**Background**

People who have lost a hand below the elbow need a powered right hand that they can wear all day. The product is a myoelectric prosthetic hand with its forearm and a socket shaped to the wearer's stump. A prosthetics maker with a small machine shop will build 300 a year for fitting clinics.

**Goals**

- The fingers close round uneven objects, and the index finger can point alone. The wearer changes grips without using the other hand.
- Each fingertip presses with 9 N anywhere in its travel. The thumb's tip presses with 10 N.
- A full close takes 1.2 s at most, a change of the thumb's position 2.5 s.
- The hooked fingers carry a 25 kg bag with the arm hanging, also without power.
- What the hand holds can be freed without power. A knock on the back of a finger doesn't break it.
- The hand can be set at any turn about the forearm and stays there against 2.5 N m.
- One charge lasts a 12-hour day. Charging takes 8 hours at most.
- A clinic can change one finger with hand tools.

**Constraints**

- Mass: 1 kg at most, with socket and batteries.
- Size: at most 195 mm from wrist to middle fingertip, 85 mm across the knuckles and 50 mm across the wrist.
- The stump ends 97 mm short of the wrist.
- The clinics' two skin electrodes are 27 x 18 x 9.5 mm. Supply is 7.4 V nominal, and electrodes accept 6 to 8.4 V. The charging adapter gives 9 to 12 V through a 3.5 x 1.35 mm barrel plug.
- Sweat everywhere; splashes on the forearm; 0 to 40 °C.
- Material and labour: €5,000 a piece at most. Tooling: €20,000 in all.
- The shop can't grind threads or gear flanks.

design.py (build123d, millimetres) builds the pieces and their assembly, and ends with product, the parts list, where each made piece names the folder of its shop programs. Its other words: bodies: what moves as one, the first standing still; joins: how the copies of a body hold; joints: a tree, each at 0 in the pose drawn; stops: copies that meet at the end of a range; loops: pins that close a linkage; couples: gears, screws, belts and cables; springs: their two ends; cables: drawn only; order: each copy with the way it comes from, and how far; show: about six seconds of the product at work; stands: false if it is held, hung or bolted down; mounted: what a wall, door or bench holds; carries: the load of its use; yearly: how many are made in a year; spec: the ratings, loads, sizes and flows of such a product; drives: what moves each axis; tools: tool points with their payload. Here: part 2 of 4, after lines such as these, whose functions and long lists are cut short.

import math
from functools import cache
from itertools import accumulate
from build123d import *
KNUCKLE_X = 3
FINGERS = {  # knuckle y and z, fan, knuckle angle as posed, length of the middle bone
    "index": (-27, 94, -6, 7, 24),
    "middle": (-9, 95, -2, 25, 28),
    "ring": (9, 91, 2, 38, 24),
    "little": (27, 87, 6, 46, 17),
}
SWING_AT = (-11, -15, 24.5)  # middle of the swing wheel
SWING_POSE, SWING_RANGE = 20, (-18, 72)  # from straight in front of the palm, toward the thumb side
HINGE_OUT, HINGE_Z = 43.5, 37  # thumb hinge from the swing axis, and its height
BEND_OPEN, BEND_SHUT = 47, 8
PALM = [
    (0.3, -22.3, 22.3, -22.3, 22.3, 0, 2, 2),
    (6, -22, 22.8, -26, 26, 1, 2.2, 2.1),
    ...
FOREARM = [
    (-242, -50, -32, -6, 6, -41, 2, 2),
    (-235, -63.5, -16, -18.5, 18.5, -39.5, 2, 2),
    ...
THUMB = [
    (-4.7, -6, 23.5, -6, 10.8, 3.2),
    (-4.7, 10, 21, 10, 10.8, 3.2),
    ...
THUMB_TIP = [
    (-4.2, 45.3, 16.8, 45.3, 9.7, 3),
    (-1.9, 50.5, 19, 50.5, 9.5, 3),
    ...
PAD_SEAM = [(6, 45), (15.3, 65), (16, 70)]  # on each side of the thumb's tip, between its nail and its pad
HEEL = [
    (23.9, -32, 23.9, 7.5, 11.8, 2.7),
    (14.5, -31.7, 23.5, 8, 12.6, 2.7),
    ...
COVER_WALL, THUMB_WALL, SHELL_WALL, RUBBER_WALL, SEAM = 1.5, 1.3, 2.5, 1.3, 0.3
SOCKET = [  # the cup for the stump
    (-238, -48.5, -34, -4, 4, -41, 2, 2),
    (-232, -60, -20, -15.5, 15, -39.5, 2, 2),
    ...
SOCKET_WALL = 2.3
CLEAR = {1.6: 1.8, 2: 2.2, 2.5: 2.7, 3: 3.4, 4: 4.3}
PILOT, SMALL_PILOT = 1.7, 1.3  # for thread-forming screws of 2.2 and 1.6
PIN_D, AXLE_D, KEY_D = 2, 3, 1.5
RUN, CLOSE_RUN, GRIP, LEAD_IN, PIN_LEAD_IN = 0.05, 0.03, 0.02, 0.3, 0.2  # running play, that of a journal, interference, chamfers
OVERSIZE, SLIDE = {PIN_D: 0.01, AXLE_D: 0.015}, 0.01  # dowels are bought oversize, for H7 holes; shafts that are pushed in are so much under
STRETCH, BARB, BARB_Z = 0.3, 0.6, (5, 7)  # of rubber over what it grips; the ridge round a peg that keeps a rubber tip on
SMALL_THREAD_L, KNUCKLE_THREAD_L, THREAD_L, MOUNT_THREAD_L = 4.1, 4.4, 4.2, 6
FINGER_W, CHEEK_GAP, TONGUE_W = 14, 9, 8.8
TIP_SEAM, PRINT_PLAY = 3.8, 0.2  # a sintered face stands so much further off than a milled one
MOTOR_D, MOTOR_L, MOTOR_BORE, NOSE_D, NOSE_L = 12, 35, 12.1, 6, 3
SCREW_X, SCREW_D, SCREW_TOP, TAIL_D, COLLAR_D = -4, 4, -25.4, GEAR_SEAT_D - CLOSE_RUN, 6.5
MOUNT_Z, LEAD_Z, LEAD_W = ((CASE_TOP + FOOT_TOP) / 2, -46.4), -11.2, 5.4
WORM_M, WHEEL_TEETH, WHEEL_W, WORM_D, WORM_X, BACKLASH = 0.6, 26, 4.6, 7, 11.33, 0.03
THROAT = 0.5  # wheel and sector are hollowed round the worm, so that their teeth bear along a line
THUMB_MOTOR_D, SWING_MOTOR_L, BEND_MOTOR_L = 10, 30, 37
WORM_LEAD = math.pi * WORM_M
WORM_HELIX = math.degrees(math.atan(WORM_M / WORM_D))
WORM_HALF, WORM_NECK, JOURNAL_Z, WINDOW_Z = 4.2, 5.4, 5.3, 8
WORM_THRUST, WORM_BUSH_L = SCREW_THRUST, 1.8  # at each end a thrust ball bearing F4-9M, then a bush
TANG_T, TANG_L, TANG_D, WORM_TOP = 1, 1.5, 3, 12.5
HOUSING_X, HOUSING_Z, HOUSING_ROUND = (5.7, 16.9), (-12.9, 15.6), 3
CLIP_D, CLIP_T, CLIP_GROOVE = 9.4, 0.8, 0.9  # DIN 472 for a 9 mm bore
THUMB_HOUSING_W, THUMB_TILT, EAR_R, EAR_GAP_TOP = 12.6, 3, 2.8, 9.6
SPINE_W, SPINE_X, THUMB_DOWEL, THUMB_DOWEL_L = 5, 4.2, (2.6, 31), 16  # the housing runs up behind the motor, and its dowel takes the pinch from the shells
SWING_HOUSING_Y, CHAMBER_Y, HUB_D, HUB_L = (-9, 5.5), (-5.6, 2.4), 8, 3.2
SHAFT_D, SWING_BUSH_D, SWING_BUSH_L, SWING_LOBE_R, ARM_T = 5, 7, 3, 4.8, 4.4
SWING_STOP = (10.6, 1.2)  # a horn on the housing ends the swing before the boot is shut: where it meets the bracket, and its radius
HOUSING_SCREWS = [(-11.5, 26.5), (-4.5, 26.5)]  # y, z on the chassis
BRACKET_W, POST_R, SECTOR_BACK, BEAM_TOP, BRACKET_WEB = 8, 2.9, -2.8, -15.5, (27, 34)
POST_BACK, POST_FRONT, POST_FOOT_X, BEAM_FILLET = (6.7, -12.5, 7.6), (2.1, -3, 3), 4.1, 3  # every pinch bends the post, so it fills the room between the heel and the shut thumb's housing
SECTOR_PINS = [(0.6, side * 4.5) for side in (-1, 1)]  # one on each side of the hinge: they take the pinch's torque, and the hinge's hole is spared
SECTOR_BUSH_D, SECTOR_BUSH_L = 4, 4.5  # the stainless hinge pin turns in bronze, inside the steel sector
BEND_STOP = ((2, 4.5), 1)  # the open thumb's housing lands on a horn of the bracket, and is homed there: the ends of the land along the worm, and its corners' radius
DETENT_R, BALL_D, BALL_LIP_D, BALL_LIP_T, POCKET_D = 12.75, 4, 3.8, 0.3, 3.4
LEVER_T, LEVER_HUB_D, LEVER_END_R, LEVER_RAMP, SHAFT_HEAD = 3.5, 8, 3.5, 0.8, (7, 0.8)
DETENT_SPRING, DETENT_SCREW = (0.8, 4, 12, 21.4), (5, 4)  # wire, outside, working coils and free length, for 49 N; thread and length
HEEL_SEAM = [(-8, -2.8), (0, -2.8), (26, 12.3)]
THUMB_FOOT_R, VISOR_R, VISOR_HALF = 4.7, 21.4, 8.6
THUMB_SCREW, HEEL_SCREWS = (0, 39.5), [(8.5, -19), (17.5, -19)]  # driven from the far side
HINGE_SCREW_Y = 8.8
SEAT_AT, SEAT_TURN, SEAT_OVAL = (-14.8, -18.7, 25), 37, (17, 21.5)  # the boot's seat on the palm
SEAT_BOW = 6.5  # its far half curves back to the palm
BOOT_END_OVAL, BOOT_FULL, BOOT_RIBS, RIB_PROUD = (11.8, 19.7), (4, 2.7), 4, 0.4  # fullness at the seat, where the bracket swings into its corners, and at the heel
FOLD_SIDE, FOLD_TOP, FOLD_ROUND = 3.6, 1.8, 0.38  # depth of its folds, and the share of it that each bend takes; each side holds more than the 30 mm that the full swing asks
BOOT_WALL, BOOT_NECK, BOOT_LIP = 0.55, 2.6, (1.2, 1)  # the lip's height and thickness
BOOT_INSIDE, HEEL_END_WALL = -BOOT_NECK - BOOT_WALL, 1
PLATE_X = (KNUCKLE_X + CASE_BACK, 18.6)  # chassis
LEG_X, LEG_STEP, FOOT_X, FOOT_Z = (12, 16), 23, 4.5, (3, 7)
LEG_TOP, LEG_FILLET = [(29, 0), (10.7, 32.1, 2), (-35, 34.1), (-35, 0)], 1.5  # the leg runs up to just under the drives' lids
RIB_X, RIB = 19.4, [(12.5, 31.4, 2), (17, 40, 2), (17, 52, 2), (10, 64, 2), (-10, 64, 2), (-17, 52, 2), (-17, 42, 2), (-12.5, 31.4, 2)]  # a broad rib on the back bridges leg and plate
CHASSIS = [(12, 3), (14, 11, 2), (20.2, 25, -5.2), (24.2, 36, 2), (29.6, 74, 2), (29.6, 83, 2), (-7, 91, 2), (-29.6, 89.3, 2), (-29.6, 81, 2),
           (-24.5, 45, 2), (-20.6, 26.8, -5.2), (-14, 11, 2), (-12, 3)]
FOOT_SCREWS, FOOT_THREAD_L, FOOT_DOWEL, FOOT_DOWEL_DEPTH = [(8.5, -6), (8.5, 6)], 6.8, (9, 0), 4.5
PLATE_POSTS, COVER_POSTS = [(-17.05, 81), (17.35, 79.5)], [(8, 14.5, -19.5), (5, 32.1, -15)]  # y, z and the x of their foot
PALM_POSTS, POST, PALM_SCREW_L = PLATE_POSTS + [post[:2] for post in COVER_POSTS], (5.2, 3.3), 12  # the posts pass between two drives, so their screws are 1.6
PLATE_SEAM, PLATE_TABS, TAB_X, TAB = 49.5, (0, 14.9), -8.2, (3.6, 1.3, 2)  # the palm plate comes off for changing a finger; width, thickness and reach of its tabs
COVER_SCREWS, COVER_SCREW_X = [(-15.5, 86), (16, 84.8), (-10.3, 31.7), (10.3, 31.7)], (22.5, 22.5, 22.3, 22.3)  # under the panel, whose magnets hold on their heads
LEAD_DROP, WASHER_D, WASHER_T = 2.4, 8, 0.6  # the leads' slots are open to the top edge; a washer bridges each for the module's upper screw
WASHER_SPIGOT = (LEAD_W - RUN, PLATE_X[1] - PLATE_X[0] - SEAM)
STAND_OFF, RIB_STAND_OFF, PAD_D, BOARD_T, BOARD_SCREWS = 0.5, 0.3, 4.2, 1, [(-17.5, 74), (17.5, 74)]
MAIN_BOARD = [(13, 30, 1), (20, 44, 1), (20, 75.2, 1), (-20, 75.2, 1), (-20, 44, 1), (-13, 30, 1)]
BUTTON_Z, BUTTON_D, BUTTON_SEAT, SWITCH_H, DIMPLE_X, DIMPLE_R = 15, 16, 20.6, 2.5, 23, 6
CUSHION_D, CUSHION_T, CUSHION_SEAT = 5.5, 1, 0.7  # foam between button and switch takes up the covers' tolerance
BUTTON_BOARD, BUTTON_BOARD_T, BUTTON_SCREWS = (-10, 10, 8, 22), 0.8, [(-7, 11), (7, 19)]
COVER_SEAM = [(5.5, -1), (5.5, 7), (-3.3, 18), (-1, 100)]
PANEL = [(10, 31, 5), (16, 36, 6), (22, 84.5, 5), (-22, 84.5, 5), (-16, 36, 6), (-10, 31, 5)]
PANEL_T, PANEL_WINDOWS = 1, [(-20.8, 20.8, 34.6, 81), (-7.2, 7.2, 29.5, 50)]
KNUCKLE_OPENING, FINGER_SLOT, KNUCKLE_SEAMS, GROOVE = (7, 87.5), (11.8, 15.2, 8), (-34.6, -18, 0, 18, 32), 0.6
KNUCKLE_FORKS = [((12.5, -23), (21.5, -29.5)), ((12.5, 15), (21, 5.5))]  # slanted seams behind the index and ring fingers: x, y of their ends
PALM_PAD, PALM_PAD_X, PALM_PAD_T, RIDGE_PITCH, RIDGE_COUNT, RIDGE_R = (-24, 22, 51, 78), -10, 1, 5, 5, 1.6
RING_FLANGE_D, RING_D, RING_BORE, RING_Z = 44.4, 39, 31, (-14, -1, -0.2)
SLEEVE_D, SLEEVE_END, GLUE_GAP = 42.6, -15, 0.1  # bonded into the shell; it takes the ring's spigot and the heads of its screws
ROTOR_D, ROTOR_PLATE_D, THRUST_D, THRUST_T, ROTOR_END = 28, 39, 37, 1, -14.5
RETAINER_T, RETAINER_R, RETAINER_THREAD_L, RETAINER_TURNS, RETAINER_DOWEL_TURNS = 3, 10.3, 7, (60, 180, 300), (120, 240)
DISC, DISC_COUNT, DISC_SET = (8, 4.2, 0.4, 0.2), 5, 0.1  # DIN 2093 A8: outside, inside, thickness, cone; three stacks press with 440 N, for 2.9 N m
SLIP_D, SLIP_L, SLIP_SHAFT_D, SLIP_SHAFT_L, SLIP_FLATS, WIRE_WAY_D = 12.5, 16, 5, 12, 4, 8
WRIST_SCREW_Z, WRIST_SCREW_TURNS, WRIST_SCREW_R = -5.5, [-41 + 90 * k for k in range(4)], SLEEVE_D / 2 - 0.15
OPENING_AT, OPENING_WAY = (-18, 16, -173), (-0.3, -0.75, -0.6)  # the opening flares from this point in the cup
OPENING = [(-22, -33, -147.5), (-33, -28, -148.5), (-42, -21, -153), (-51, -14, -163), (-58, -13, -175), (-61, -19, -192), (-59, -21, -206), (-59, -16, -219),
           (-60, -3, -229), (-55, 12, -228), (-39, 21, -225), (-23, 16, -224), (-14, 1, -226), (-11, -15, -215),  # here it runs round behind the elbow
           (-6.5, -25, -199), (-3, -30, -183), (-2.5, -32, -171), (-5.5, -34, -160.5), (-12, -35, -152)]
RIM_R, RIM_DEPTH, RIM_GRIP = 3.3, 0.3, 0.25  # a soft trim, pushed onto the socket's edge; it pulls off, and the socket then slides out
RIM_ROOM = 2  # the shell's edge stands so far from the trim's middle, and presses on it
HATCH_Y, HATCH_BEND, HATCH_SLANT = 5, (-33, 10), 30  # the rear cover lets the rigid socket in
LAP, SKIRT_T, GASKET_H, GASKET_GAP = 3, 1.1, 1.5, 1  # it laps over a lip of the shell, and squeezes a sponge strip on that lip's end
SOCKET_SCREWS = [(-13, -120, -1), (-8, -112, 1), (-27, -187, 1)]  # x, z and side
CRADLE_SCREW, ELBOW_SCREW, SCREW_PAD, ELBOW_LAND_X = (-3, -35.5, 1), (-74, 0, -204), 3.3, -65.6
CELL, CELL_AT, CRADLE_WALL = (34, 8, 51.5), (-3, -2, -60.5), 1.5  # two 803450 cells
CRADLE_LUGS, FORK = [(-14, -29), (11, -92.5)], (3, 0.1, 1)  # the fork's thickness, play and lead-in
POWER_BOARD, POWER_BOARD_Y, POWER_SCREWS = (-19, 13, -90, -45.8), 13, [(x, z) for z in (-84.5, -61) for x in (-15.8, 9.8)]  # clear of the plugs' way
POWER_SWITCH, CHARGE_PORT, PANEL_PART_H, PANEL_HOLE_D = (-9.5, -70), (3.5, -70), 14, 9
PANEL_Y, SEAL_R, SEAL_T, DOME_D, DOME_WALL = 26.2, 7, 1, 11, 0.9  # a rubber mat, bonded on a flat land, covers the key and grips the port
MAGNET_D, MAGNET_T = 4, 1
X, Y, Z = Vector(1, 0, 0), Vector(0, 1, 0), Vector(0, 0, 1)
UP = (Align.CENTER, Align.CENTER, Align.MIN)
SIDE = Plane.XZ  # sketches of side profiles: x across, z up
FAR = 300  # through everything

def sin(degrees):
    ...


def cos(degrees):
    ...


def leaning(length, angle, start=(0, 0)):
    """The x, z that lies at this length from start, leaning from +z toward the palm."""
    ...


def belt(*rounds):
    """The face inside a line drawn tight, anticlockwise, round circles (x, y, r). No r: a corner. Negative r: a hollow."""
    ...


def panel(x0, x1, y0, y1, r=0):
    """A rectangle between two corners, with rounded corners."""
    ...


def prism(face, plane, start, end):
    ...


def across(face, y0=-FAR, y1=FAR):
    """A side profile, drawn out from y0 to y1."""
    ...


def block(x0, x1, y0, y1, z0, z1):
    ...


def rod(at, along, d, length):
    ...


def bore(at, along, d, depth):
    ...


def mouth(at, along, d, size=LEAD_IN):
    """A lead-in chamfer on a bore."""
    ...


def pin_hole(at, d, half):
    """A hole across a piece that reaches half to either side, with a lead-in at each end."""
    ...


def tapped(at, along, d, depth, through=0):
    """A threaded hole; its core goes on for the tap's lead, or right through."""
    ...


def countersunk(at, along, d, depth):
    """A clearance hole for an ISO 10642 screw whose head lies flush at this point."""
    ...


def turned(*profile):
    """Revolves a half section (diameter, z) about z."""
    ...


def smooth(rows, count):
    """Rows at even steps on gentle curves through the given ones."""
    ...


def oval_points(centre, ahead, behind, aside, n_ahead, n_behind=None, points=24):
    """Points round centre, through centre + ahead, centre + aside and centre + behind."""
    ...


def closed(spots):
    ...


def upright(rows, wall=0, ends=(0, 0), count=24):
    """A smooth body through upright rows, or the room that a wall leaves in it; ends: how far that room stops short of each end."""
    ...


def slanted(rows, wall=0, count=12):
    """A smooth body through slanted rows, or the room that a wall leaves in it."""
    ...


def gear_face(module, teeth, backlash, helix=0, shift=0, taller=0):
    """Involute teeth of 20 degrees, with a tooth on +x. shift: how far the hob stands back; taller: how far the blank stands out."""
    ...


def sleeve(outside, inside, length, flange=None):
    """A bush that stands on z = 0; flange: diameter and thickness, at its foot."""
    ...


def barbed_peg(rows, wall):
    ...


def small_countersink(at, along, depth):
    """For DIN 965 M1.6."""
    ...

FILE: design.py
# ================================================================ worm drives
BEARING_END, WORM_JOURNAL_D = JOURNAL_Z + WORM_THRUST[2] + WORM_BUSH_L, WORM_THRUST[0] - CLOSE_RUN
WHEEL_PITCH_R = WORM_M * WHEEL_TEETH / 2 / cos(WORM_HELIX)
WHEEL_TIP_R = WHEEL_PITCH_R + WORM_M + THROAT
WORM_TIP_D, WORM_ROOT_D = WORM_D + 2 * WORM_M, WORM_D - 2.5 * WORM_M
WORM_GAP = WORM_LEAD / 2 + BACKLASH - 2.5 * WORM_M * math.tan(math.radians(20))  # width of the groove at its root


def make_worm():
    """One start, right hand; a groove faces +x at z = 0."""
    turns, rise = 3, 2.5 * WORM_M
    flank = WORM_GAP / 2 + rise * math.tan(math.radians(20))
    start = -(turns + 1) * WORM_LEAD
    section = SIDE * belt((WORM_ROOT_D / 2, start - WORM_GAP / 2), (WORM_ROOT_D / 2 + rise, start - flank), (WORM_ROOT_D / 2 + rise, start + flank), (WORM_ROOT_D / 2, start + WORM_GAP / 2))
    groove = Solid.sweep(section, Wire([Edge.make_helix(WORM_LEAD, WORM_LEAD, WORM_D / 2, center=(0, 0, start))]), is_frenet=True)
    half = lambda end: [(WORM_TIP_D, WORM_HALF - 0.6), (WORM_NECK, WORM_HALF), (WORM_NECK, JOURNAL_Z), (WORM_JOURNAL_D, JOURNAL_Z), (WORM_JOURNAL_D, end - LEAD_IN),
                        (WORM_JOURNAL_D - 2 * LEAD_IN, end), (0, end)]
    with BuildPart() as worm:
        turned(*[(d, -z) for d, z in half(BEARING_END)[::-1]], *half(WORM_TOP))
        for k in range(1, 2 * turns + 1):
            add(Pos(0, 0, k * WORM_LEAD) * groove, mode=Mode.SUBTRACT)
        add(block(-TANG_T / 2, TANG_T / 2, -FAR, FAR, WORM_TOP - TANG_L, FAR), mode=Mode.SUBTRACT)  # slot for the motor's tang
    return worm.part


def make_worm_bush():
    return sleeve(WORM_THRUST[1] - SLIDE, WORM_THRUST[0], WORM_BUSH_L)


def make_tang_shaft():
    """The output of the thumb's gear heads."""
    end = WORM_TOP - TANG_L + 0.1 - HOUSING_Z[1]
    with BuildPart() as shaft:
        add(rod((0, 0, end), Z, TANG_D, 1.95 - end))
        for side in (-1, 1):
            with Locations((side * (TANG_T / 2 - 0.01 + 1), 0, end)):
                Box(2, TANG_D, TANG_L, align=UP, mode=Mode.SUBTRACT)
    return shaft.part


def hob_shift(z):
    """How much less deep than in the wheel's middle the worm's hob cuts."""
    return WORM_TIP_D / 2 - math.sqrt((WORM_TIP_D / 2) ** 2 - z ** 2)


@cache
def wheel_rim():
    twist = math.degrees(math.tan(math.radians(WORM_HELIX)) / WHEEL_PITCH_R)
    return Solid.make_loft([Pos(0, 0, z) * Rot(0, 0, z * twist) * gear_face(WORM_M, WHEEL_TEETH, BACKLASH, WORM_HELIX, hob_shift(z), THROAT * bool(z)).outer_wire()
                            for z in (-WHEEL_W / 2, 0, WHEEL_W / 2)])


HUB_PIN_Z = (WHEEL_W + HUB_L) / 2


def make_swing_wheel():
    with BuildPart() as wheel:
        add(wheel_rim())
        add(rod((0, 0, WHEEL_W / 2), Z, HUB_D, HUB_L))
        bore((0, 0, -WHEEL_W), Z, SHAFT_D, 3 * WHEEL_W)
        bore((0, -HUB_D, HUB_PIN_Z), Y, KEY_D, 2 * HUB_D)
    return wheel.part


SECTOR_CUT = [(-10, -10), (0, -10), (SECTOR_BACK, -5), (SECTOR_BACK, 0), (SECTOR_BACK + 10 * math.tan(math.radians(BEND_SHUT + 2)), 10), (-10, 10)]


def make_bend_sector():
    """The locked worm rests on it with the fingers' whole pinch, so it is of steel, with case-hardened teeth."""
    with BuildPart() as sector:
        add(wheel_rim())
        add(prism(belt(*SECTOR_CUT), Plane.XY, -WHEEL_W, WHEEL_W), mode=Mode.SUBTRACT)
        for (x, y), d in [((0, 0), SECTOR_BUSH_D), *[(at, KEY_D) for at in SECTOR_PINS]]:
            bore((x, y, -WHEEL_W), Z, d, 2 * WHEEL_W)
        for side in (-1, 1):
            mouth((0, 0, side * WHEEL_W / 2), Z * -side, SECTOR_BUSH_D, PIN_LEAD_IN)
    return sector.part


def make_sector_bush():
    return sleeve(SECTOR_BUSH_D + GRIP, AXLE_D + RUN, SECTOR_BUSH_L)


def wheel_window():
    return panel(-WHEEL_W / 2 - 0.1, WHEEL_W / 2 + 0.1, -WINDOW_Z, WINDOW_Z, 1.6)


def worm_bore():
    """The seat of bearings and bushes, the circlip's groove, the motor's thread and the wheel's window."""
    bore((WORM_X, 0, HOUSING_Z[0]), Z, WORM_THRUST[1], BEARING_END - HOUSING_Z[0])
    mouth((WORM_X, 0, HOUSING_Z[0]), Z, WORM_THRUST[1])
    bore((WORM_X, 0, -BEARING_END), -Z, CLIP_D, CLIP_GROOVE)
    bore((WORM_X, 0, BEARING_END), Z, NOSE_D, HOUSING_Z[1] - BEARING_END)
    add(prism(wheel_window(), Plane.YZ, HOUSING_X[0] - 1, WHEEL_TIP_R), mode=Mode.SUBTRACT)


def ear_gap():
    return panel(-BRACKET_W / 2 - RUN, BRACKET_W / 2 + RUN, 2 * HOUSING_Z[0], EAR_GAP_TOP, 2.1)


def make_thumb_housing():
    (x0, x1), (z0, z1), half = HOUSING_X, HOUSING_Z, THUMB_HOUSING_W / 2
    with BuildPart() as housing:
        with BuildSketch(SIDE):
            add(belt((0, 0, EAR_R), (x0, z0 + 3), (x0, z0), (x1, z0), (x1, z1), (SPINE_X + 2.1, z1 + 2.1, -2.1), (*THUMB_DOWEL, EAR_R)))
        extrude(amount=half, both=True)
        add(prism(panel(-x1, x1, -half, half, HOUSING_ROUND), Plane.XY, z0, FAR), mode=Mode.INTERSECT)
        for y0, y1 in ((-half, -SPINE_W / 2), (SPINE_W / 2, half)):
            add(block(-FAR, FAR, y0, y1, z1, FAR), mode=Mode.SUBTRACT)
        add(prism(ear_gap(), Plane.YZ, -FAR, x0), mode=Mode.SUBTRACT)
        worm_bore()
        bore((0, -half, 0), Y, AXLE_D, 2 * half)
        pin_hole(THUMB_DOWEL, AXLE_D, SPINE_W / 2)
    return housing.part


TAIL_X = LEG_X[0] - SWING_AT[0]
TAIL_SCREWS = [(SWING_AT[2] - z, y - SWING_AT[1]) for y, z in HOUSING_SCREWS]


def make_swing_housing():
    (x0, x1), (z0, z1), (reach, r) = HOUSING_X, HOUSING_Z, SWING_STOP
    horn = leaning(BRACKET_W / 2 + r, 180 + SWING_RANGE[1], leaning(reach, 90 + SWING_RANGE[1]))
    with BuildPart() as housing:
        with BuildSketch(SIDE):
            add(belt((0, 0, SWING_LOBE_R), (0.8, -7.4, -2.1), (*horn, r), (x0, z0), (x1, z0), (x1 + 2.1, -1.6, -2.1), (TAIL_X, 0.5), (TAIL_X, z1), (x0, z1), (x0 - 2.1, 8.6, -2.1)))
        extrude(amount=FAR / 10, both=True)
        add(block(-FAR, FAR, *SWING_HOUSING_Y, -FAR, FAR), mode=Mode.INTERSECT)
        add(block(-FAR, x0, *CHAMBER_Y, -FAR, FAR), mode=Mode.SUBTRACT)
        worm_bore()
        bore((0, SWING_HOUSING_Y[0], 0), Y, SWING_BUSH_D, SWING_HOUSING_Y[1] - SWING_HOUSING_Y[0])
        for y, inward in zip(SWING_HOUSING_Y, (Y, -Y)):
            mouth((0, y, 0), inward, SWING_BUSH_D)
        for y, z in TAIL_SCREWS:
            tapped((TAIL_X, y, z), -X, 2.5, MOUNT_THREAD_L)
    return housing.part


def make_swing_bush():
    return sleeve(SWING_BUSH_D + GRIP, SHAFT_D + RUN, SWING_BUSH_L)


ARM_GAP = (-SWING_HOUSING_Y[1] - RUN, -SWING_HOUSING_Y[0] + RUN)  # between the bracket's arms, from the wheel's middle
BRACKET_Z = (ARM_GAP[0] - ARM_T, ARM_GAP[1] + ARM_T)
SHAFT_Z = (BRACKET_Z[0] - RUN - LEVER_T, BRACKET_Z[1])
SHAFT_PINS = (HUB_PIN_Z, SHAFT_Z[0] + LEVER_T / 2)
BALL_Z = SHAFT_Z[0] + LEVER_T + math.sqrt(BALL_D ** 2 - POCKET_D ** 2) / 2
DETENT_SPRING_Z = (BALL_Z + math.sqrt(BALL_D ** 2 - (DETENT_SPRING[1] - 2 * DETENT_SPRING[0]) ** 2) / 2, BRACKET_Z[1] - DETENT_SCREW[1])
WHEEL_Z, FORK_ROUND = SWING_AT[2] - HINGE_Z, 2.1  # in the thumb's frame; the fork's root is rounded, below the sector's teeth


def make_swing_shaft():
    (z0, z1), d, (head, high) = SHAFT_Z, SHAFT_D - SLIDE, SHAFT_HEAD
    with BuildPart() as shaft:
        turned((0, z0), (d - 2 * LEAD_IN, z0), (d, z0 + LEAD_IN), (d, z1), (head, z1), (head, z1 + high - LEAD_IN), (head - 2 * LEAD_IN, z1 + high), (0, z1 + high))
        for z in SHAFT_PINS:
            bore((0, -d, z), Y, KEY_D, 2 * d)
    return shaft.part


def make_detent_lever():
    with BuildPart() as lever:
        with BuildSketch():
            add(belt((0, 0, LEVER_HUB_D / 2), (-DETENT_R, 0, LEVER_END_R)))
        extrude(amount=LEVER_T)
        chamfer(lever.edges().group_by(Axis.Z)[-1], LEVER_RAMP)  # the ball climbs back over it
        bore((0, 0, 0), Z, SHAFT_D, LEVER_T)
        bore((-DETENT_R, 0, 0), Z, POCKET_D, LEVER_T)
        bore((0, -LEVER_HUB_D, LEVER_T / 2), Y, KEY_D, 2 * LEVER_HUB_D)
    return lever.part


def make_detent_spring():
    wire, outside = DETENT_SPRING[:2]
    with BuildPart() as spring:
        Cylinder(outside / 2, DETENT_SPRING_Z[1] - DETENT_SPRING_Z[0], align=UP)
        Cylinder(outside / 2 - wire, FAR, mode=Mode.SUBTRACT)
    return spring.part


def make_thumb_pin():
    half, d = THUMB_HOUSING_W / 2, AXLE_D - SLIDE
    with BuildPart() as pin:
        turned((0, -half), (d - 0.3, -half), (d, 0.15 - half), (d, half - 0.15), (d - 0.3, half), (0, half))
        for side in (-1, 1):
            tapped((0, 0, side * half), Z * -side, 2, THREAD_L, through=2 * half)
    return pin.part


def sector_fork():
    return panel(-(WHEEL_W + RUN) / 2, (WHEEL_W + RUN) / 2, -WHEEL_TIP_R - FORK_ROUND, 2 * WHEEL_TIP_R, FORK_ROUND)


def make_thumb_bracket():
    (bottom, top), (low, high), end, r = [z + WHEEL_Z for z in BRACKET_Z], [z + WHEEL_Z for z in ARM_GAP], HINGE_OUT + BRACKET_W / 2, 2.1
    web0, web1 = BRACKET_WEB
    (land, corner), opened = BEND_STOP, BEND_OPEN + THUMB_TILT
    horn = [(*leaning(z, opened, leaning(HOUSING_X[0] - corner, opened - 90)), corner) for z in land]  # stop of the open thumb
    with BuildPart() as bracket:
        with BuildSketch(SIDE):
            add(belt((0, 0, POST_R), POST_BACK, (8, bottom + 5, 5), (end, bottom), (end, low), (web1 + r, low + r, -r), (web1 + r, high - r, -r), (end, high), (end, top),
                     (web0 + 1, top - 1, 1), *[(x, BEAM_TOP + BEAM_FILLET, -BEAM_FILLET) for x in (web0 - BEAM_FILLET, POST_FOOT_X + BEAM_FILLET)], POST_FRONT, *horn))
        extrude(amount=BRACKET_W / 2, both=True)
        add(prism(sector_fork(), Plane.YZ, -FAR, web0 / 2), mode=Mode.SUBTRACT)
        bore((HINGE_OUT, 0, bottom), Z, SHAFT_D, top - bottom)
        mouth((HINGE_OUT, 0, top), -Z, SHAFT_D)
        tapped((HINGE_OUT - DETENT_R, 0, top), -Z, DETENT_SCREW[0], DETENT_SCREW[1] + 1.5, through=top - bottom - BALL_LIP_T)
        bore((HINGE_OUT - DETENT_R, 0, bottom), Z, BALL_LIP_D, BALL_LIP_T)  # this lip keeps the ball when the lever is away
        for (x, z), d in [((0, 0), AXLE_D + RUN), *[(at, KEY_D) for at in SECTOR_PINS], *[(at, CLEAR[2.5]) for at in HEEL_SCREWS]]:
            bore((x, -BRACKET_W, z), Y, d, 2 * BRACKET_W)
    return bracket.part


# ================================================================ thumb covers
WORM_TILT = Rot(0, -THUMB_TILT, 0)
SEAM_SLOPE = math.degrees(math.atan2(HEEL_SEAM[2][1] - HEEL_SEAM[1][1], HEEL_SEAM[2][0] - HEEL_SEAM[1][0]))


def above_seam(turn, lift=0):
    """All above the heel's slanted seam, when that is turned about the hinge toward the thumb's back."""
    drop = HEEL_SEAM[1][1] * cos(SEAM_SLOPE) + lift
    return Rot(0, -SEAM_SLOPE - turn, 0) * block(-FAR, FAR, -FAR, FAR, drop, FAR)


def visor(grow, start, end):
    """The barrel round the hinge that slides in the heel's mouth, between two angles above +x."""
    r, half = VISOR_R + grow, VISOR_HALF + grow
    side = [Vector(r / 2 + r / 2 * cos(a) ** 0.75, half * sin(a) ** 0.75) for a in (20, 40, 60, 78)]
    nose = Edge.make_spline([(r / 2, -half), *[Vector(p.X, -p.Y) for p in side[::-1]], (r, 0), *side, (r / 2, half)], tangents=[X, -X])
    section = Face(Wire([nose, *Wire.make_polygon([(r / 2, half), (0, half), (0, -half), (r / 2, -half)], close=False).edges()]))
    return Rot(0, -end, 0) * Solid.revolve(section, end - start, Axis.Y)


def thumb_peg(wall):
    x0, z, x1, _, half, n = THUMB[-1]
    return barbed_peg([(x0, z - 0.6, x1, z - 0.6, half, n), *THUMB_TIP[1:4]], wall)


@cache
def thumb_shell():
    shut, low = BEND_SHUT + 1, SEAM_SLOPE - BEND_OPEN - 8
    dowel = WORM_TILT * Pos(THUMB_DOWEL[0], 0, THUMB_DOWEL[1])
    foot = across(belt((0, 0, THUMB_FOOT_R), (5.5, 8), (-THUMB_FOOT_R - 1, 8), (-THUMB_FOOT_R - 1, 0.5)))
    with BuildPart() as room:
        add(slanted(THUMB, THUMB_WALL))
        add(above_seam(shut, 2 * THUMB_WALL), mode=Mode.INTERSECT)
        add(block(-FAR, FAR, -FAR, FAR, THUMB[-1][1] - 2, FAR), mode=Mode.SUBTRACT)
        add(visor(-1.1, low - 25, SEAM_SLOPE + 30))
        add(WORM_TILT * block(WORM_X - LEAD_W / 2, WORM_X + LEAD_W / 2, -6.4, 1.5, 30, HOUSING_Z[1] + BEND_MOTOR_L + 3.6))  # its lead leaves the middle of the cap, however the thread seats
        add(across(belt((0, 0, EAR_R + 0.15), (8, 0), (8, HOUSING_Z[1] + 0.6), (0.3 - EAR_R, HOUSING_Z[1] + 0.6)), -THUMB_HOUSING_W / 2, THUMB_HOUSING_W / 2))  # the housing's ears
        add(WORM_TILT * prism(panel(0, HOUSING_X[1] + 0.2, -THUMB_HOUSING_W / 2 - 0.1, THUMB_HOUSING_W / 2 + 0.1, HOUSING_ROUND), Plane.XY, 6, HOUSING_Z[1] + 0.3))
        add(block(-FAR, 6, -BRACKET_W / 2 - SEAM, BRACKET_W / 2 + SEAM, -FAR, 1.5))  # way for the bracket's post
        add(block(-1, 8, -THUMB_HOUSING_W / 2 - 0.1, THUMB_HOUSING_W / 2 + 0.1, -FAR, 1.5))
        for side in (-1, 1):
            bore((0, side * THUMB_HOUSING_W / 2, 0), Y * side, 6, 6)
            bore(dowel.position + Y * side * (SPINE_W / 2 + RUN), Y * side, 7, 10)
        bore((THUMB_SCREW[0], -15, THUMB_SCREW[1]), Y, 6.2, 30)
        add(WORM_TILT * rod((WORM_X, 0, 24), Z, THUMB_MOTOR_D + 1, HOUSING_Z[1] + BEND_MOTOR_L - 23.5))  # the motor stands clear, and takes no load
    with BuildPart() as shell:
        add(slanted(THUMB))
        add(above_seam(shut).cut(block(-FAR, 0, -FAR, FAR, -FAR, 1)).fuse(foot), mode=Mode.INTERSECT)
        add(visor(0, low, SEAM_SLOPE + 25))
        add(thumb_peg(RUBBER_WALL))
        add(room.part, mode=Mode.SUBTRACT)
        for side in (-1, 1):
            countersunk((0, side * HINGE_SCREW_Y, 0), Y * -side, 2, 4)
            bore((0, side * HINGE_SCREW_Y, 0), Y * side, 4.5, 4)
        bore(dowel.position - Y * (THUMB_DOWEL_L / 2 + SEAM), Y, AXLE_D, THUMB_DOWEL_L + 2 * SEAM)
    return shell.part


def screw_through(x, z, seat, reach):
    """A thread-forming screw from the far side: room for its head, clearance, and its pilot in the near half."""
    bore((x, seat, z), Y, 4.5, 20)
    bore((x, 0, z), Y, 2.4, seat)
    bore((x, 0, z), -Y, PILOT, reach)

def half_of(whole, side, screws):
    with BuildPart() as half:
        add(whole)
        for screw in screws:
            screw_through(*screw)
        split(bisect_by=SIDE, keep=Keep.TOP if side < 0 else Keep.BOTTOM)
    return half.part


THUMB_SCREW_Y, HEEL_SCREW_Y = 3, 6


def make_thumb_near_shell():
    return half_of(thumb_shell(), -1, [(*THUMB_SCREW, THUMB_SCREW_Y, 7.3)])


def make_thumb_far_shell():
    return half_of(thumb_shell(), 1, [(*THUMB_SCREW, THUMB_SCREW_Y, 7.3)])


def thumb_tip_forms():
    with BuildPart() as outside:
        add(slanted(THUMB_TIP))
        for ends in zip(PAD_SEAM, PAD_SEAM[1:]):
            add(across(belt(*[(*at, GROOVE / 2) for at in ends])).cut(slanted(THUMB_TIP, SEAM)), mode=Mode.SUBTRACT)
    return outside.part, thumb_peg(RUBBER_WALL + STRETCH)


def make_thumb_tip():
    outside, room = thumb_tip_forms()
    with BuildPart() as tip:
        add(outside)
        add(room, mode=Mode.SUBTRACT)
    return tip.part


HEEL_END, HEEL_MIDDLE = HEEL[0][0], (HEEL[0][1] + HEEL[0][3]) / 2
THUMB_FRAME = Pos(*SWING_AT[:2], HINGE_Z) * Rot(0, 0, SWING_POSE) * Pos(-HINGE_OUT, 0, 0)


def boot_frame(t):
    """The plane across the boot, from its seat on the palm (0) to the heel (1), in the hand's frame; z points outward, y up."""
    turn, heel = SEAT_TURN + (SWING_POSE - SEAT_TURN) * t, (THUMB_FRAME * Pos(HEEL_END, 0, HEEL_MIDDLE)).position
    way = Vector(-cos(turn), -sin(turn))
    return Plane(Vector(SEAT_AT) * (1 - t) + heel * t, x_dir=Z.cross(way), z_dir=way)


def boot_points(t, grow, fold=0, out=0, bow=SEAT_BOW):
    """Points round the boot. fold: 0 on a rib, 1 at the bottom of a fold; out: how far they stand off their plane."""
    wide, high = (a + (b - a) * t for a, b in zip(SEAT_OVAL, BOOT_END_OVAL))
    half, high = wide + grow - fold * FOLD_SIDE, high + grow - fold * FOLD_TOP
    spots = oval_points(Z * out, Y * high, Y * -high, X * -half, BOOT_FULL[0] + (BOOT_FULL[1] - BOOT_FULL[0]) * t)
    plane = boot_frame(t)
    return [plane.from_local_coords(p - Z * bow * (1 - t) * (min(p.X, 0) / wide) ** 2) for p in spots]


def boot_section(t, grow, out=0, bow=SEAT_BOW):
    return closed(boot_points(t, grow, 0, out, bow))


def behind_seat(out):
    """All on the palm's side of the boot's curved seat, when that is moved outward."""
    reach = 2 * SEAT_OVAL[0]
    curve = Edge.make_bezier((0, out), (-reach / 2, out), (-reach, out - 4 * SEAT_BOW))
    side = Face(Wire([curve, *Wire.make_polygon([curve @ 1, (-reach, -50), (reach, -50), (reach, out), curve @ 0], close=False).edges()]))
    return boot_frame(0) * across(side, -reach, reach)


def boot_collar(t, grow, start, end):
    return Solid.extrude(Face(boot_section(t, grow, start, bow=0)), boot_frame(t).z_dir * (end - start))


def seat_collar(grow, start):
    return boot_collar(0, grow, -2 * SEAT_BOW, 10) - behind_seat(start)


@cache
def heel_cover():
    x0, z0, _, z1, half, n = HEEL[0]
    with BuildPart() as room:
        add(slanted(HEEL, THUMB_WALL))
        add(block(HEEL_END - HEEL_END_WALL, FAR, -FAR, FAR, -FAR, FAR), mode=Mode.SUBTRACT)
        add(above_seam(0, -THUMB_WALL), mode=Mode.SUBTRACT)
        for x, z in HEEL_SCREWS:
            for side in (-1, 1):
                bore((x, side * BRACKET_W / 2, z), Y * side, 6.5, 15)
    with BuildPart() as cover:
        add(slanted(HEEL))
        add(across(belt(*HEEL_SEAM, (26, 30), (-8, 30))), mode=Mode.SUBTRACT)
        add(room.part, mode=Mode.SUBTRACT)
        add(visor(0.4, -75, 60), mode=Mode.SUBTRACT)
        bore((0, -20, 0), Y, 2 * THUMB_FOOT_R + 0.8, 40)
        add(block(-POST_R - 0.2, 6, -BRACKET_W / 2 - SEAM, BRACKET_W / 2 + SEAM, -6.5, 0), mode=Mode.SUBTRACT)
        add(THUMB_FRAME.inverse() * boot_collar(1, -BOOT_NECK, -1, 1.5), mode=Mode.SUBTRACT)
    return cover.part


def make_heel_near_cover():
    return half_of(heel_cover(), -1, [(*at, HEEL_SCREW_Y, 10.6) for at in HEEL_SCREWS])


def make_heel_far_cover():
    return half_of(heel_cover(), 1, [(*at, HEEL_SCREW_Y, 10.6) for at in HEEL_SCREWS])


def fold_line(k, angle):
    """Points round the middle of the boot's wall, at an angle along its k-th bend; ribs and the bottoms of folds take turns."""
    t, sunk = (2 * k + 1 - cos(angle)) / (4 * BOOT_RIBS - 2), FOLD_ROUND * (1 - sin(angle))
    return boot_points(t, RIB_PROUD - BOOT_WALL / 2, 1 - sunk if k % 2 else sunk, (0.5 - t) * BOOT_WALL)


def fold_section(k, angle, side):
    """The section half a wall outside (1) or inside (-1) of that line."""
    before, here, after = (fold_line(k, angle + step) for step in (-1, 0, 1))
    normals = [(here[(i + 1) % len(here)] - here[i - 1]).cross(after[i] - before[i]).normalized() for i in range(len(here))]
    return closed([p + normal * side * BOOT_WALL / 2 for p, normal in zip(here, normals)])


def boot_skin(side):
    """The faces of the outside (1) or the inside (-1): bends joined by straight flanks, with a neck and a lip at each end."""
    lip, lip_t = BOOT_LIP
    bends = [[fold_section(k, angle, side) for angle in range(0, 181, 45)] for k in range(2 * BOOT_RIBS - 1)]

    def collar(t, wall, way, fold):
        outside = [(lip - BOOT_NECK, wall + lip_t), (lip - BOOT_NECK, wall), (-BOOT_NECK, wall), (-BOOT_NECK, 0)]
        steps = [(BOOT_INSIDE, wall + lip_t), *(outside if side > 0 else [(BOOT_INSIDE, -1.3 * BOOT_WALL)])]
        return [*(boot_section(t, grow, way * out) for grow, out in steps), fold]

    straights = [collar(0, COVER_WALL, -1, bends[0][0]), *[(a[-1], b[0]) for a, b in zip(bends, bends[1:])], collar(1, HEEL_END_WALL, 1, bends[-1][-1])]
    return [face for group, ruled in ((bends, False), (straights, True)) for sections in group for face in Shell.make_loft(sections, ruled).faces()]


def make_boot():
    with BuildPart() as boot:
        add(Solid(Shell(boot_skin(1) + boot_skin(-1))))
    return boot.part


# ================================================================ palm
def finger_frame(finger):
    y, z, fan = FINGERS[finger][:3]
    return Pos(KNUCKLE_X, y, z) * Rot(-fan, 0, 0)


def on_chassis(finger, z):
    """The y, z at which a height in a finger's frame meets the chassis."""
    return tuple((finger_frame(finger) * Pos(0, 0, z)).position)[1:]


UPPER_SCREWS, LOWER_SCREWS = ([on_chassis(finger, z) for finger in FINGERS] for z in MOUNT_Z)
LEAD_HOLES = [on_chassis(finger, LEAD_Z) for finger in FINGERS]
COVER_HEADS = [Vector(x, *at) for x, at in zip(COVER_SCREW_X, COVER_SCREWS)]
BOARD_X, BUTTON_BOARD_X = RIB_X + RIB_STAND_OFF, LEG_X[1] + STAND_OFF
BOARD_PADS = BOARD_SCREWS + COVER_SCREWS[2:]


def back_of_chassis(y, z):
    return RIB_X if belt(*RIB).is_inside((y, z)) else PLATE_X[1] if z > LEG_STEP else LEG_X[1]


def lead_slot(finger, grow=0):
    """For a finger's flat lead, which bends down in it and lies still; both its edges are chamfered."""
    y, z, fan = FINGERS[finger][:3]
    return Pos(y, z) * Rot(0, 0, -fan) * panel(-LEAD_W / 2 - grow, LEAD_W / 2 + grow, LEAD_Z - LEAD_DROP - grow, 4 + grow, 1.6 + grow)


def chassis_front():
    """Plate and leg before their outline is cut."""
    with BuildPart() as front:
        add(block(PLATE_X[0], BOARD_X, -35, 35, 0, 100))
        add(prism(belt(*LEG_TOP), Plane.YZ, FOOT_X, PLATE_X[0]))
        fillet([e for e in front.edges().filter_by_position(Axis.X, PLATE_X[0], PLATE_X[0]) if 0 < e.center().Z < 50 and abs(e.center().Y) < 30], LEG_FILLET)
    return front.part


def make_chassis():
    front = chassis_front()
    with BuildPart() as chassis:
        with BuildSketch(Plane.YZ):
            add(belt(*CHASSIS))
        extrude(amount=BOARD_X)
        with BuildSketch(SIDE):
            Polygon((FOOT_X, FOOT_Z[0]), (LEG_X[1], FOOT_Z[0]), (LEG_X[1], LEG_STEP), (PLATE_X[1], LEG_STEP), (PLATE_X[1], FAR), (LEG_X[0], FAR), (LEG_X[0], FOOT_Z[1]), (FOOT_X, FOOT_Z[1]), align=None)
        extrude(amount=FAR, both=True, mode=Mode.INTERSECT)
        add(front, mode=Mode.INTERSECT)
        add(prism(belt(*RIB), Plane.YZ, PLATE_X[1], RIB_X))
        for y, z in BOARD_PADS:
            add(rod((PLATE_X[1], y, z), X, PAD_D, BOARD_X - PLATE_X[1]))
        for y, z in BUTTON_SCREWS:
            add(rod((LEG_X[1], y, z), X, PAD_D, STAND_OFF))
        y, z = BUTTON_SCREWS[1]
        add(block(LEG_X[1], BUTTON_BOARD_X, y - PAD_D / 2, y + PAD_D / 2, z, LEG_STEP))  # this pad runs into the step
        for y, z in BOARD_SCREWS + COVER_SCREWS + BUTTON_SCREWS:
            bore((BOARD_X, y, z), -X, 2, BOARD_X - LEG_X[0])
        for y, z in LOWER_SCREWS:
            countersunk((back_of_chassis(y, z), y, z), -X, 2, 8)
        for y, z in PALM_POSTS:
            small_countersink((back_of_chassis(y, z), y, z), -X, 8)
        for y, z in HOUSING_SCREWS:
            countersunk((PLATE_X[1], y, z), -X, 2.5, 8)
        for finger in FINGERS:
            for x, grow in zip((PLATE_X[0], PLATE_X[0] + LEAD_IN, PLATE_X[1] - LEAD_IN, PLATE_X[1]), (LEAD_IN, 0, 0, LEAD_IN)):
                with BuildSketch(Plane.YZ.offset(x)):
                    add(lead_slot(finger, grow))
            loft(ruled=True, mode=Mode.SUBTRACT)
        for (x, y), d in [(FOOT_DOWEL, PIN_D), *[(at, CLEAR[3]) for at in FOOT_SCREWS]]:
            bore((x, y, FOOT_Z[0]), Z, d, FOOT_Z[1] - FOOT_Z[0])
    return chassis.part


def make_module_washer():
    """Its spigot centres the screw in the lead's slot."""
    spigot, deep = WASHER_SPIGOT
    with BuildPart() as washer:
        turned((0, -deep), (spigot - 2 * LEAD_IN, -deep), (spigot, LEAD_IN - deep), (spigot, 0), (WASHER_D, 0), (WASHER_D, WASHER_T), (0, WASHER_T))
        countersunk((0, 0, WASHER_T), -Z, 2, WASHER_T + deep)
    return washer.part


@cache
def palm(wall=0):
    return upright(PALM, wall, (-1, wall))


def panel_prism(grow):
    return prism(belt(*[(y, z, r + grow) for y, z, r in PANEL]), Plane.YZ, 12, 40)


def cover_side(side):
    """All on the palm's side (-1) or the back's side (1) of the seam between the covers."""
    seam = [(x + side * SEAM / 3, z) for x, z in COVER_SEAM]
    return across(belt(*(seam + [(side * 60, 100), (side * 60, -1)])[::-side]))


def thumb_boss(wall):
    return Solid.make_loft([boot_section(0, grow - wall, depth, bow=0) for depth, grow in ((1, 0.4), (-6, 1.5), (-15, 0.5))]) & behind_seat(-wall)


def pad_seat(wall):
    y0, y1, z0, z1 = PALM_PAD
    return prism(panel(y0 - 0.6 + wall, y1 + 0.6 - wall, z0 - 0.6 + wall, z1 + 0.6 - wall, 6 - wall), Plane.YZ, PALM_PAD_X + wall, -2)


def finger_openings():
    x, z = KNUCKLE_OPENING
    slot_x, slot_w, slot_depth = FINGER_SLOT
    add(block(-FAR, x, FINGERS["index"][0], FINGERS["little"][0], z, FAR), mode=Mode.SUBTRACT)
    for finger in FINGERS:
        add(finger_frame(finger) * prism(panel(-40, slot_x - KNUCKLE_X, -slot_w / 2, slot_w / 2, 1.5), Plane.XY, -slot_depth, 30), mode=Mode.SUBTRACT)
        add(finger_frame(finger) * block(-40, SCREW_X, -CHEEK_GAP / 2 - SEAM, CHEEK_GAP / 2 + SEAM, -slot_depth - 9, 0), mode=Mode.SUBTRACT)  # for the drive links


@cache
def palm_front():
    with BuildPart() as room:
        add(palm(COVER_WALL))
        add(seat_collar(1.6, -COVER_WALL), mode=Mode.SUBTRACT)
        add(thumb_boss(COVER_WALL))
    with BuildPart() as front:
        add(palm())
        add(thumb_boss(0))
        add(seat_collar(RIB_PROUD + SEAM, 0), mode=Mode.SUBTRACT)
        add(pad_seat(0))
        add(room.part, mode=Mode.SUBTRACT)
        add(cover_side(-1), mode=Mode.INTERSECT)
    return front.part


def palm_post(y, z, foot, end, turn):
    """A post to the chassis."""
    with BuildSketch(Plane.YZ.offset(end)) as section:
        with Locations((y, z)):
            SlotOverall(*POST, rotation=turn)
    extrude(section.sketch, amount=foot - end)
    bore((end, y, z), -X, SMALL_PILOT, PALM_SCREW_L - PLATE_X[1] + PLATE_X[0] + 0.6)


def make_palm_cover():
    with BuildPart() as cover:
        add(palm_front())
        split(bisect_by=Plane.XY.offset(PLATE_SEAM - SEAM / 3), keep=Keep.BOTTOM)
        add(seat_collar(-BOOT_NECK, -COVER_WALL - 0.5), mode=Mode.SUBTRACT)
        for post in COVER_POSTS:
            palm_post(*post, LEG_X[0], 0)
    return cover.part


def make_palm_plate():
    wide, thick, reach = TAB
    with BuildPart() as plate:
        add(palm_front())
        split(bisect_by=Plane.XY.offset(PLATE_SEAM + SEAM / 3), keep=Keep.TOP)
        finger_openings()
        for post in PLATE_POSTS:
            palm_post(*post, PALM_PAD_X + 1.4, PLATE_X[0], 90 - math.copysign(4, post[0]))
        for y in PLATE_TABS:  # they tuck behind the palm cover, between two drives
            add(block(TAB_X, TAB_X + thick, y - wide / 2, y + wide / 2, PLATE_SEAM - reach, PLATE_SEAM + 3))
            add(block(TAB_X - 1, TAB_X, y - wide / 2, y + wide / 2, PLATE_SEAM + 0.5, PLATE_SEAM + 3))
    return plate.part


def make_back_cover():
    slot_x = FINGER_SLOT[0]
    with BuildPart() as room:
        add(palm(COVER_WALL))
        add(panel_prism(1.5).cut(palm(PANEL_T + 1.1)), mode=Mode.SUBTRACT)
        for y, z in COVER_SCREWS:
            bore((BOARD_X + BOARD_T if (y, z) in BOARD_PADS else PLATE_X[1], y, z), X, 5.6, 10)
        bore((BUTTON_SEAT, 0, BUTTON_Z), X, BUTTON_D + 5, 10)
        add(rod((BUTTON_SEAT - 3, 0, BUTTON_Z), X, BUTTON_D + 2.4, 3))
    with BuildPart() as cover:
        add(palm())
        add(panel_prism(0).cut(palm(PANEL_T + 0.1)), mode=Mode.SUBTRACT)
        add(room.part, mode=Mode.SUBTRACT)
        add(cover_side(1), mode=Mode.INTERSECT)
        for window in PANEL_WINDOWS:  # they reach the plugs
            add(prism(panel(*window, 3), Plane.YZ, 12, 40), mode=Mode.SUBTRACT)
        finger_openings()
        for y in KNUCKLE_SEAMS:  # seams between the knuckles
            add(block(-FAR if y < -30 else slot_x - 5, FAR, y - GROOVE / 2, y + GROOVE / 2, 90.5, FAR).cut(palm(GROOVE)), mode=Mode.SUBTRACT)
        for ends in KNUCKLE_FORKS:
            add(prism(belt(*[(*at, GROOVE / 2) for at in ends]), Plane.XY, 90.5, FAR).cut(palm(GROOVE)), mode=Mode.SUBTRACT)
        bore((12, 0, BUTTON_Z), X, BUTTON_D + 0.6, 20)
        for head in COVER_HEADS:
            countersunk(head, -X, 2, 5)
            bore(head, X, MAGNET_D + 0.6, 6)
    return cover.part


def make_back_panel():
    with BuildPart() as lid:
        add(palm())
        add(panel_prism(-SEAM), mode=Mode.INTERSECT)
        add(palm(PANEL_T), mode=Mode.SUBTRACT)
        for head in COVER_HEADS:  # flat seats of the magnets
            add(rod(head + X * MAGNET_T, X, MAGNET_D, 4) & palm(PANEL_T / 2))
            bore(head, X, MAGNET_D + 0.2, MAGNET_T)
    return lid.part


BUTTON_FOOT = BUTTON_BOARD_X + BUTTON_BOARD_T + SWITCH_H


def make_button():
    with BuildPart() as button:
        add(rod((BUTTON_FOOT, 0, BUTTON_Z), X, BUTTON_D, 10))
        add(palm(), mode=Mode.INTERSECT)
        with Locations((DIMPLE_X + DIMPLE_R, 0, BUTTON_Z)):
            Sphere(DIMPLE_R, mode=Mode.SUBTRACT)
        add(rod((BUTTON_FOOT, 0, BUTTON_Z), X, BUTTON_D + 1.8, BUTTON_SEAT - BUTTON_FOOT))  # flange
        bore((BUTTON_FOOT, 0, BUTTON_Z), X, CUSHION_D + 0.5, CUSHION_SEAT)
    return button.part


def make_button_cushion():
    with BuildPart() as cushion:
        Cylinder(CUSHION_D / 2, CUSHION_T, align=UP)
    return cushion.part


def make_palm_pad():
    y0, y1, z0, z1 = PALM_PAD
    with BuildPart() as pad:
        with BuildSketch():
            RectangleRounded(z1 - z0, y1 - y0, 5.4)
        extrude(amount=PALM_PAD_T)
        with BuildSketch(SIDE):
            with GridLocations(RIDGE_PITCH, 1, RIDGE_COUNT, 1):
                with Locations((0, PALM_PAD_T - RIDGE_R / 3)):
                    Circle(RIDGE_R)
            Rectangle(FAR, FAR, align=(Align.CENTER, Align.MAX), mode=Mode.SUBTRACT)
        extrude(amount=(y1 - y0) / 2 - 2.8, both=True)
    return pad.part


def circuit_board(outline, holes, thickness):
    with BuildPart() as board:
        with BuildSketch():
            add(outline)
            with Locations(*holes):
                Circle(CLEAR[2] / 2, mode=Mode.SUBTRACT)
        extrude(amount=thickness)
    return board.part


def make_main_board():
    return circuit_board(belt(*MAIN_BOARD), BOARD_PADS, BOARD_T)


def make_button_board():
    return circuit_board(panel(*BUTTON_BOARD, 2), BUTTON_SCREWS, BUTTON_BOARD_T)


def make_power_board():
    x0, x1, z0, z1 = POWER_BOARD
    return circuit_board(panel(-x1, -x0, z0, z1, 2), [(-x, z) for x, z in POWER_SCREWS], BOARD_T)


PLATE_Z, WASHER_Z = RING_Z[2] + THRUST_T, RING_Z[0] - THRUST_T
RETAINER_SCREWS, RETAINER_DOWELS = ([(RETAINER_R * cos(turn), RETAINER_R * sin(turn)) for turn in turns] for turns in (RETAINER_TURNS, RETAINER_DOWEL_TURNS))
WRIST_WAYS = [Vector(cos(turn), sin(turn)) for turn in WRIST_SCREW_TURNS]
STACK_END = WASHER_Z - RETAINER_T - DISC_COUNT * (DISC[2] + DISC[3] - DISC_SET)


def make_wrist_sleeve():
    top = RING_Z[1]
    with BuildPart() as sleeve_ring:
        turned((RING_D, SLEEVE_END), (SLEEVE_D - 0.6, SLEEVE_END), (SLEEVE_D, SLEEVE_END + LEAD_IN), (SLEEVE_D, top), (RING_D + 0.6, top), (RING_D, top - LEAD_IN))
        for way in WRIST_WAYS:
            countersunk(way * WRIST_SCREW_R + Z * WRIST_SCREW_Z, -way, 2, 4)
            bore(way * WRIST_SCREW_R + Z * WRIST_SCREW_Z, way, 2.24 * 2, 1)
    return sleeve_ring.part


def make_wrist_ring():
    bottom, shoulder, top = RING_Z
    d = RING_D - RUN
    with BuildPart() as ring:
        turned((RING_BORE, bottom), (d - 1, bottom), (d, bottom + 0.5), (d, shoulder), (RING_FLANGE_D, shoulder), (RING_FLANGE_D, top), (RING_BORE + 0.6, top), (RING_BORE, top - LEAD_IN))
        for way in WRIST_WAYS:
            bore(way * (RING_BORE / 2 - 1) + Z * WRIST_SCREW_Z, way, 2, 8)
    return ring.part


def make_wrist_bush():
    bottom, top, d = RING_Z[0] + 0.5, RING_Z[2], RING_BORE + 3 * GRIP
    with BuildPart() as bush:
        turned((ROTOR_D, bottom), (d - 0.6, bottom), (d, bottom + LEAD_IN), (d, top), (THRUST_D, top), (THRUST_D, PLATE_Z), (ROTOR_D + 1, PLATE_Z), (ROTOR_D, PLATE_Z - 0.5))
    return bush.part


def make_wrist_rotor():
    d, top = ROTOR_D - 0.1, FOOT_Z[0]
    with BuildPart() as rotor:
        turned((SLIP_D + 0.6, ROTOR_END), (d - 1, ROTOR_END), (d, ROTOR_END + 0.5), (d, PLATE_Z), (ROTOR_PLATE_D, PLATE_Z), (ROTOR_PLATE_D, top - LEAD_IN), (ROTOR_PLATE_D - 0.6, top),
               (WIRE_WAY_D, top), (WIRE_WAY_D, ROTOR_END + SLIP_L), (SLIP_D, ROTOR_END + SLIP_L), (SLIP_D, ROTOR_END + LEAD_IN))
        for x, y in FOOT_SCREWS:
            tapped((x, y, top), -Z, 3, FOOT_THREAD_L)
        bore((*FOOT_DOWEL, top), -Z, PIN_D, FOOT_DOWEL_DEPTH)
        mouth((*FOOT_DOWEL, top), -Z, PIN_D, PIN_LEAD_IN)
        for x, y in RETAINER_SCREWS:
            tapped((x, y, ROTOR_END), Z, 4, RETAINER_THREAD_L)
        for x, y in RETAINER_DOWELS:
            bore((x, y, ROTOR_END), Z, PIN_D, FOOT_DOWEL_DEPTH)
            mouth((x, y, ROTOR_END), Z, PIN_D, PIN_LEAD_IN)
    return rotor.part


def make_wrist_washer():
    with BuildPart() as washer:
        with BuildSketch():
            Circle(THRUST_D / 2)
            Circle((ROTOR_D + 0.2) / 2, mode=Mode.SUBTRACT)
        extrude(amount=THRUST_T)
    return washer.part


def make_wrist_retainer():
    with BuildPart() as retainer:
        turned((WIRE_WAY_D, -RETAINER_T), (THRUST_D - 0.6, -RETAINER_T), (THRUST_D, LEAD_IN - RETAINER_T), (THRUST_D, 0), (WIRE_WAY_D, 0))
        for x, y in RETAINER_SCREWS:
            bore((x, y, 0), -Z, CLEAR[4], RETAINER_T)
        for x, y in RETAINER_DOWELS:  # it floats on them, clear of the rotor's end
            bore((x, y, 0), -Z, PIN_D + RUN, RETAINER_T)
            mouth((x, y, 0), -Z, PIN_D + RUN, PIN_LEAD_IN)
    return retainer.part


# ================================================================ forearm
@cache
def forearm(wall=0):
    return upright(FOREARM, wall, (wall, -RING_Z[0] + RING_Z[1] if wall == SHELL_WALL else 1), 26)


def forearm_y(x, z):
    """How far the forearm's skin lies to either side of y = 0."""
    _, x0, x1, _, y1, mid = min(smooth(FOREARM, 500), key=lambda row: abs(row[0] - z))[:6]
    return round(y1 * math.sqrt(1 - ((x - mid) / (x1 - mid)) ** 2), 1)


@cache
def rim_line():
    skin, eye = upright(SOCKET, RIM_DEPTH), Vector(OPENING_AT)
    rough = Edge.make_spline([Vector(p) for p in OPENING], periodic=True)
    rays = [Axis(eye, rough @ (k / 36) - eye) for k in range(36)]
    return Edge.make_spline([max((p for p, _ in skin.find_intersection_points(ray)), key=lambda p: (p - eye).dot(ray.direction)) for ray in rays], periodic=True)


def opening(grow):
    """The cone from inside the cup through the rim's middle line, widened by grow."""
    line, eye = rim_line(), Vector(OPENING_AT)
    spots = [line @ t + (line % t).cross(line @ t - eye).normalized() * grow for k in range(36) for t in [(k + 0.5) / 36]]
    mouth_line = Wire([Edge.make_spline([eye + (p - eye) * 1.5 for p in spots], periodic=True)])
    return Solid.make_loft([Vertex(*eye), mouth_line, Vertex(*(eye + Vector(OPENING_WAY) * FAR))], ruled=True)


def make_socket_rim():
    """A length of slotted trim, whose ends meet behind the elbow."""
    line, skin = rim_line(), upright(SOCKET, RIM_DEPTH).faces().sort_by(SortBy.AREA)[-1]
    lips = (RIM_DEPTH - RIM_GRIP, RIM_DEPTH - SOCKET_WALL + RIM_GRIP)
    with BuildPart() as rim:
        for t in [(0.5005 + 0.999 * k / 48) % 1 for k in range(49)]:
            plane = Plane(line @ t, x_dir=skin.normal_at(line @ t), z_dir=line % t)
            cut = plane.to_local_coords(Vector(OPENING_AT))
            with BuildSketch(plane):
                Circle(RIM_R)
                Polygon(*[(x, x * max(cut.Y / cut.X, -1)) for x in lips], *[(x, 2 * RIM_R) for x in lips[::-1]], align=None, mode=Mode.SUBTRACT)
        loft()
    return rim.part


def hatch(grow):
    """Its upper end slants, so that the cover's screws squeeze the gasket there too."""
    z, r = HATCH_BEND
    y, top = HATCH_Y + r, z + 50 * math.tan(math.radians(HATCH_SLANT))
    return prism(belt(*[(*at, r + grow) for at in ((y, z), (y, -FAR), (y + 50, -FAR), (y + 50, top))]), Plane.YZ, -100, 100)


def on_skin(x, z, side):
    """A point on one side of the forearm, and the way out there."""
    return Vector(x, side * forearm_y(x, z), z), Y * side


SOCKET_SEATS = [*[on_skin(*screw) for screw in SOCKET_SCREWS], (Vector(ELBOW_SCREW), -X)]
CRADLE_SEAT = on_skin(*CRADLE_SCREW)


def skin_screw(at, out):
    """A countersunk M3 through the forearm's skin, on a flat pad."""
    add(rod(at - out * SCREW_PAD, out, 9, SCREW_PAD - 1.5))
    countersunk(at - out * 0.4, -out, 3, 5)
    bore(at - out * 0.4, out, 6.8, 3)


def insert_boss(at, out, length):
    add(rod(at - out * SCREW_PAD, -out, 8, length))
    bore(at - out * SCREW_PAD, -out, 4, 4.2)


CRADLE_Y = (CELL_AT[1] - CELL[1] - 0.8, CELL_AT[1] + CELL[1])  # open in front, so that the cells can swell


def make_forearm_shell():
    with BuildPart() as shell:
        add(forearm())
        add(forearm(SHELL_WALL), mode=Mode.SUBTRACT)
        bore((0, 0, 0), -Z, SLEEVE_D + 2 * GLUE_GAP, -SLEEVE_END)
        add(hatch(-LAP), mode=Mode.SUBTRACT)
        add(hatch(SEAM / 2) - forearm(SKIRT_T + PRINT_PLAY), mode=Mode.SUBTRACT)
        add(opening(RIM_ROOM), mode=Mode.SUBTRACT)
        x, _, z = ELBOW_SCREW
        add(block(x + SCREW_PAD, x + 2 * SCREW_PAD, -4.6, FAR, z - 4.6, z + 4.6), mode=Mode.SUBTRACT)  # the socket's boss slides in here
        for seat in SOCKET_SEATS[::3]:
            skin_screw(*seat)
        for way in WRIST_WAYS:
            bore(way * RING_D / 2 + Z * WRIST_SCREW_Z, way, 4.8, 6)
        for x, z in CRADLE_LUGS:  # posts for the cradle
            add(rod((x, CRADLE_Y[1], z), -Y, 5.5, CRADLE_Y[1] + forearm_y(x, z) - 2))
            bore((x, CRADLE_Y[1], z), -Y, PILOT, 9)
    return shell.part


def seal_outline(grow):
    return belt(*[(*at, SEAL_R + grow) for at in (POWER_SWITCH, CHARGE_PORT)])


def make_forearm_cover():
    with BuildPart() as cover:
        add(forearm())
        add(forearm(SHELL_WALL), mode=Mode.SUBTRACT)
        add(hatch(-SEAM / 2), mode=Mode.INTERSECT)
        add(forearm(SKIRT_T) - hatch(-LAP - GASKET_GAP), mode=Mode.SUBTRACT)
        add(opening(RIM_ROOM), mode=Mode.SUBTRACT)
        for seat in [*SOCKET_SEATS[1:3], CRADLE_SEAT]:
            skin_screw(*seat)
        add(across(seal_outline(COVER_WALL), PANEL_Y - SHELL_WALL, PANEL_Y))
        add(across(seal_outline(COVER_WALL), PANEL_Y, FAR) & forearm(SKIRT_T))
        add(across(seal_outline(PRINT_PLAY), PANEL_Y, FAR), mode=Mode.SUBTRACT)
        for (x, z), d in ((POWER_SWITCH, DOME_D), (CHARGE_PORT, PANEL_HOLE_D)):
            bore((x, HATCH_Y, z), Y, d, 40)
    return cover.part


def make_cover_gasket():
    """One length of strip, from the rim up one side of the cover and down the other, drawn at its free height."""
    with BuildPart() as gasket:
        add(forearm(SKIRT_T + PRINT_PLAY))
        add(hatch(-LAP) - hatch(-LAP - GASKET_H), mode=Mode.INTERSECT)
        add(forearm(SHELL_WALL), mode=Mode.SUBTRACT)
        add(opening(RIM_ROOM), mode=Mode.SUBTRACT)
    return gasket.part
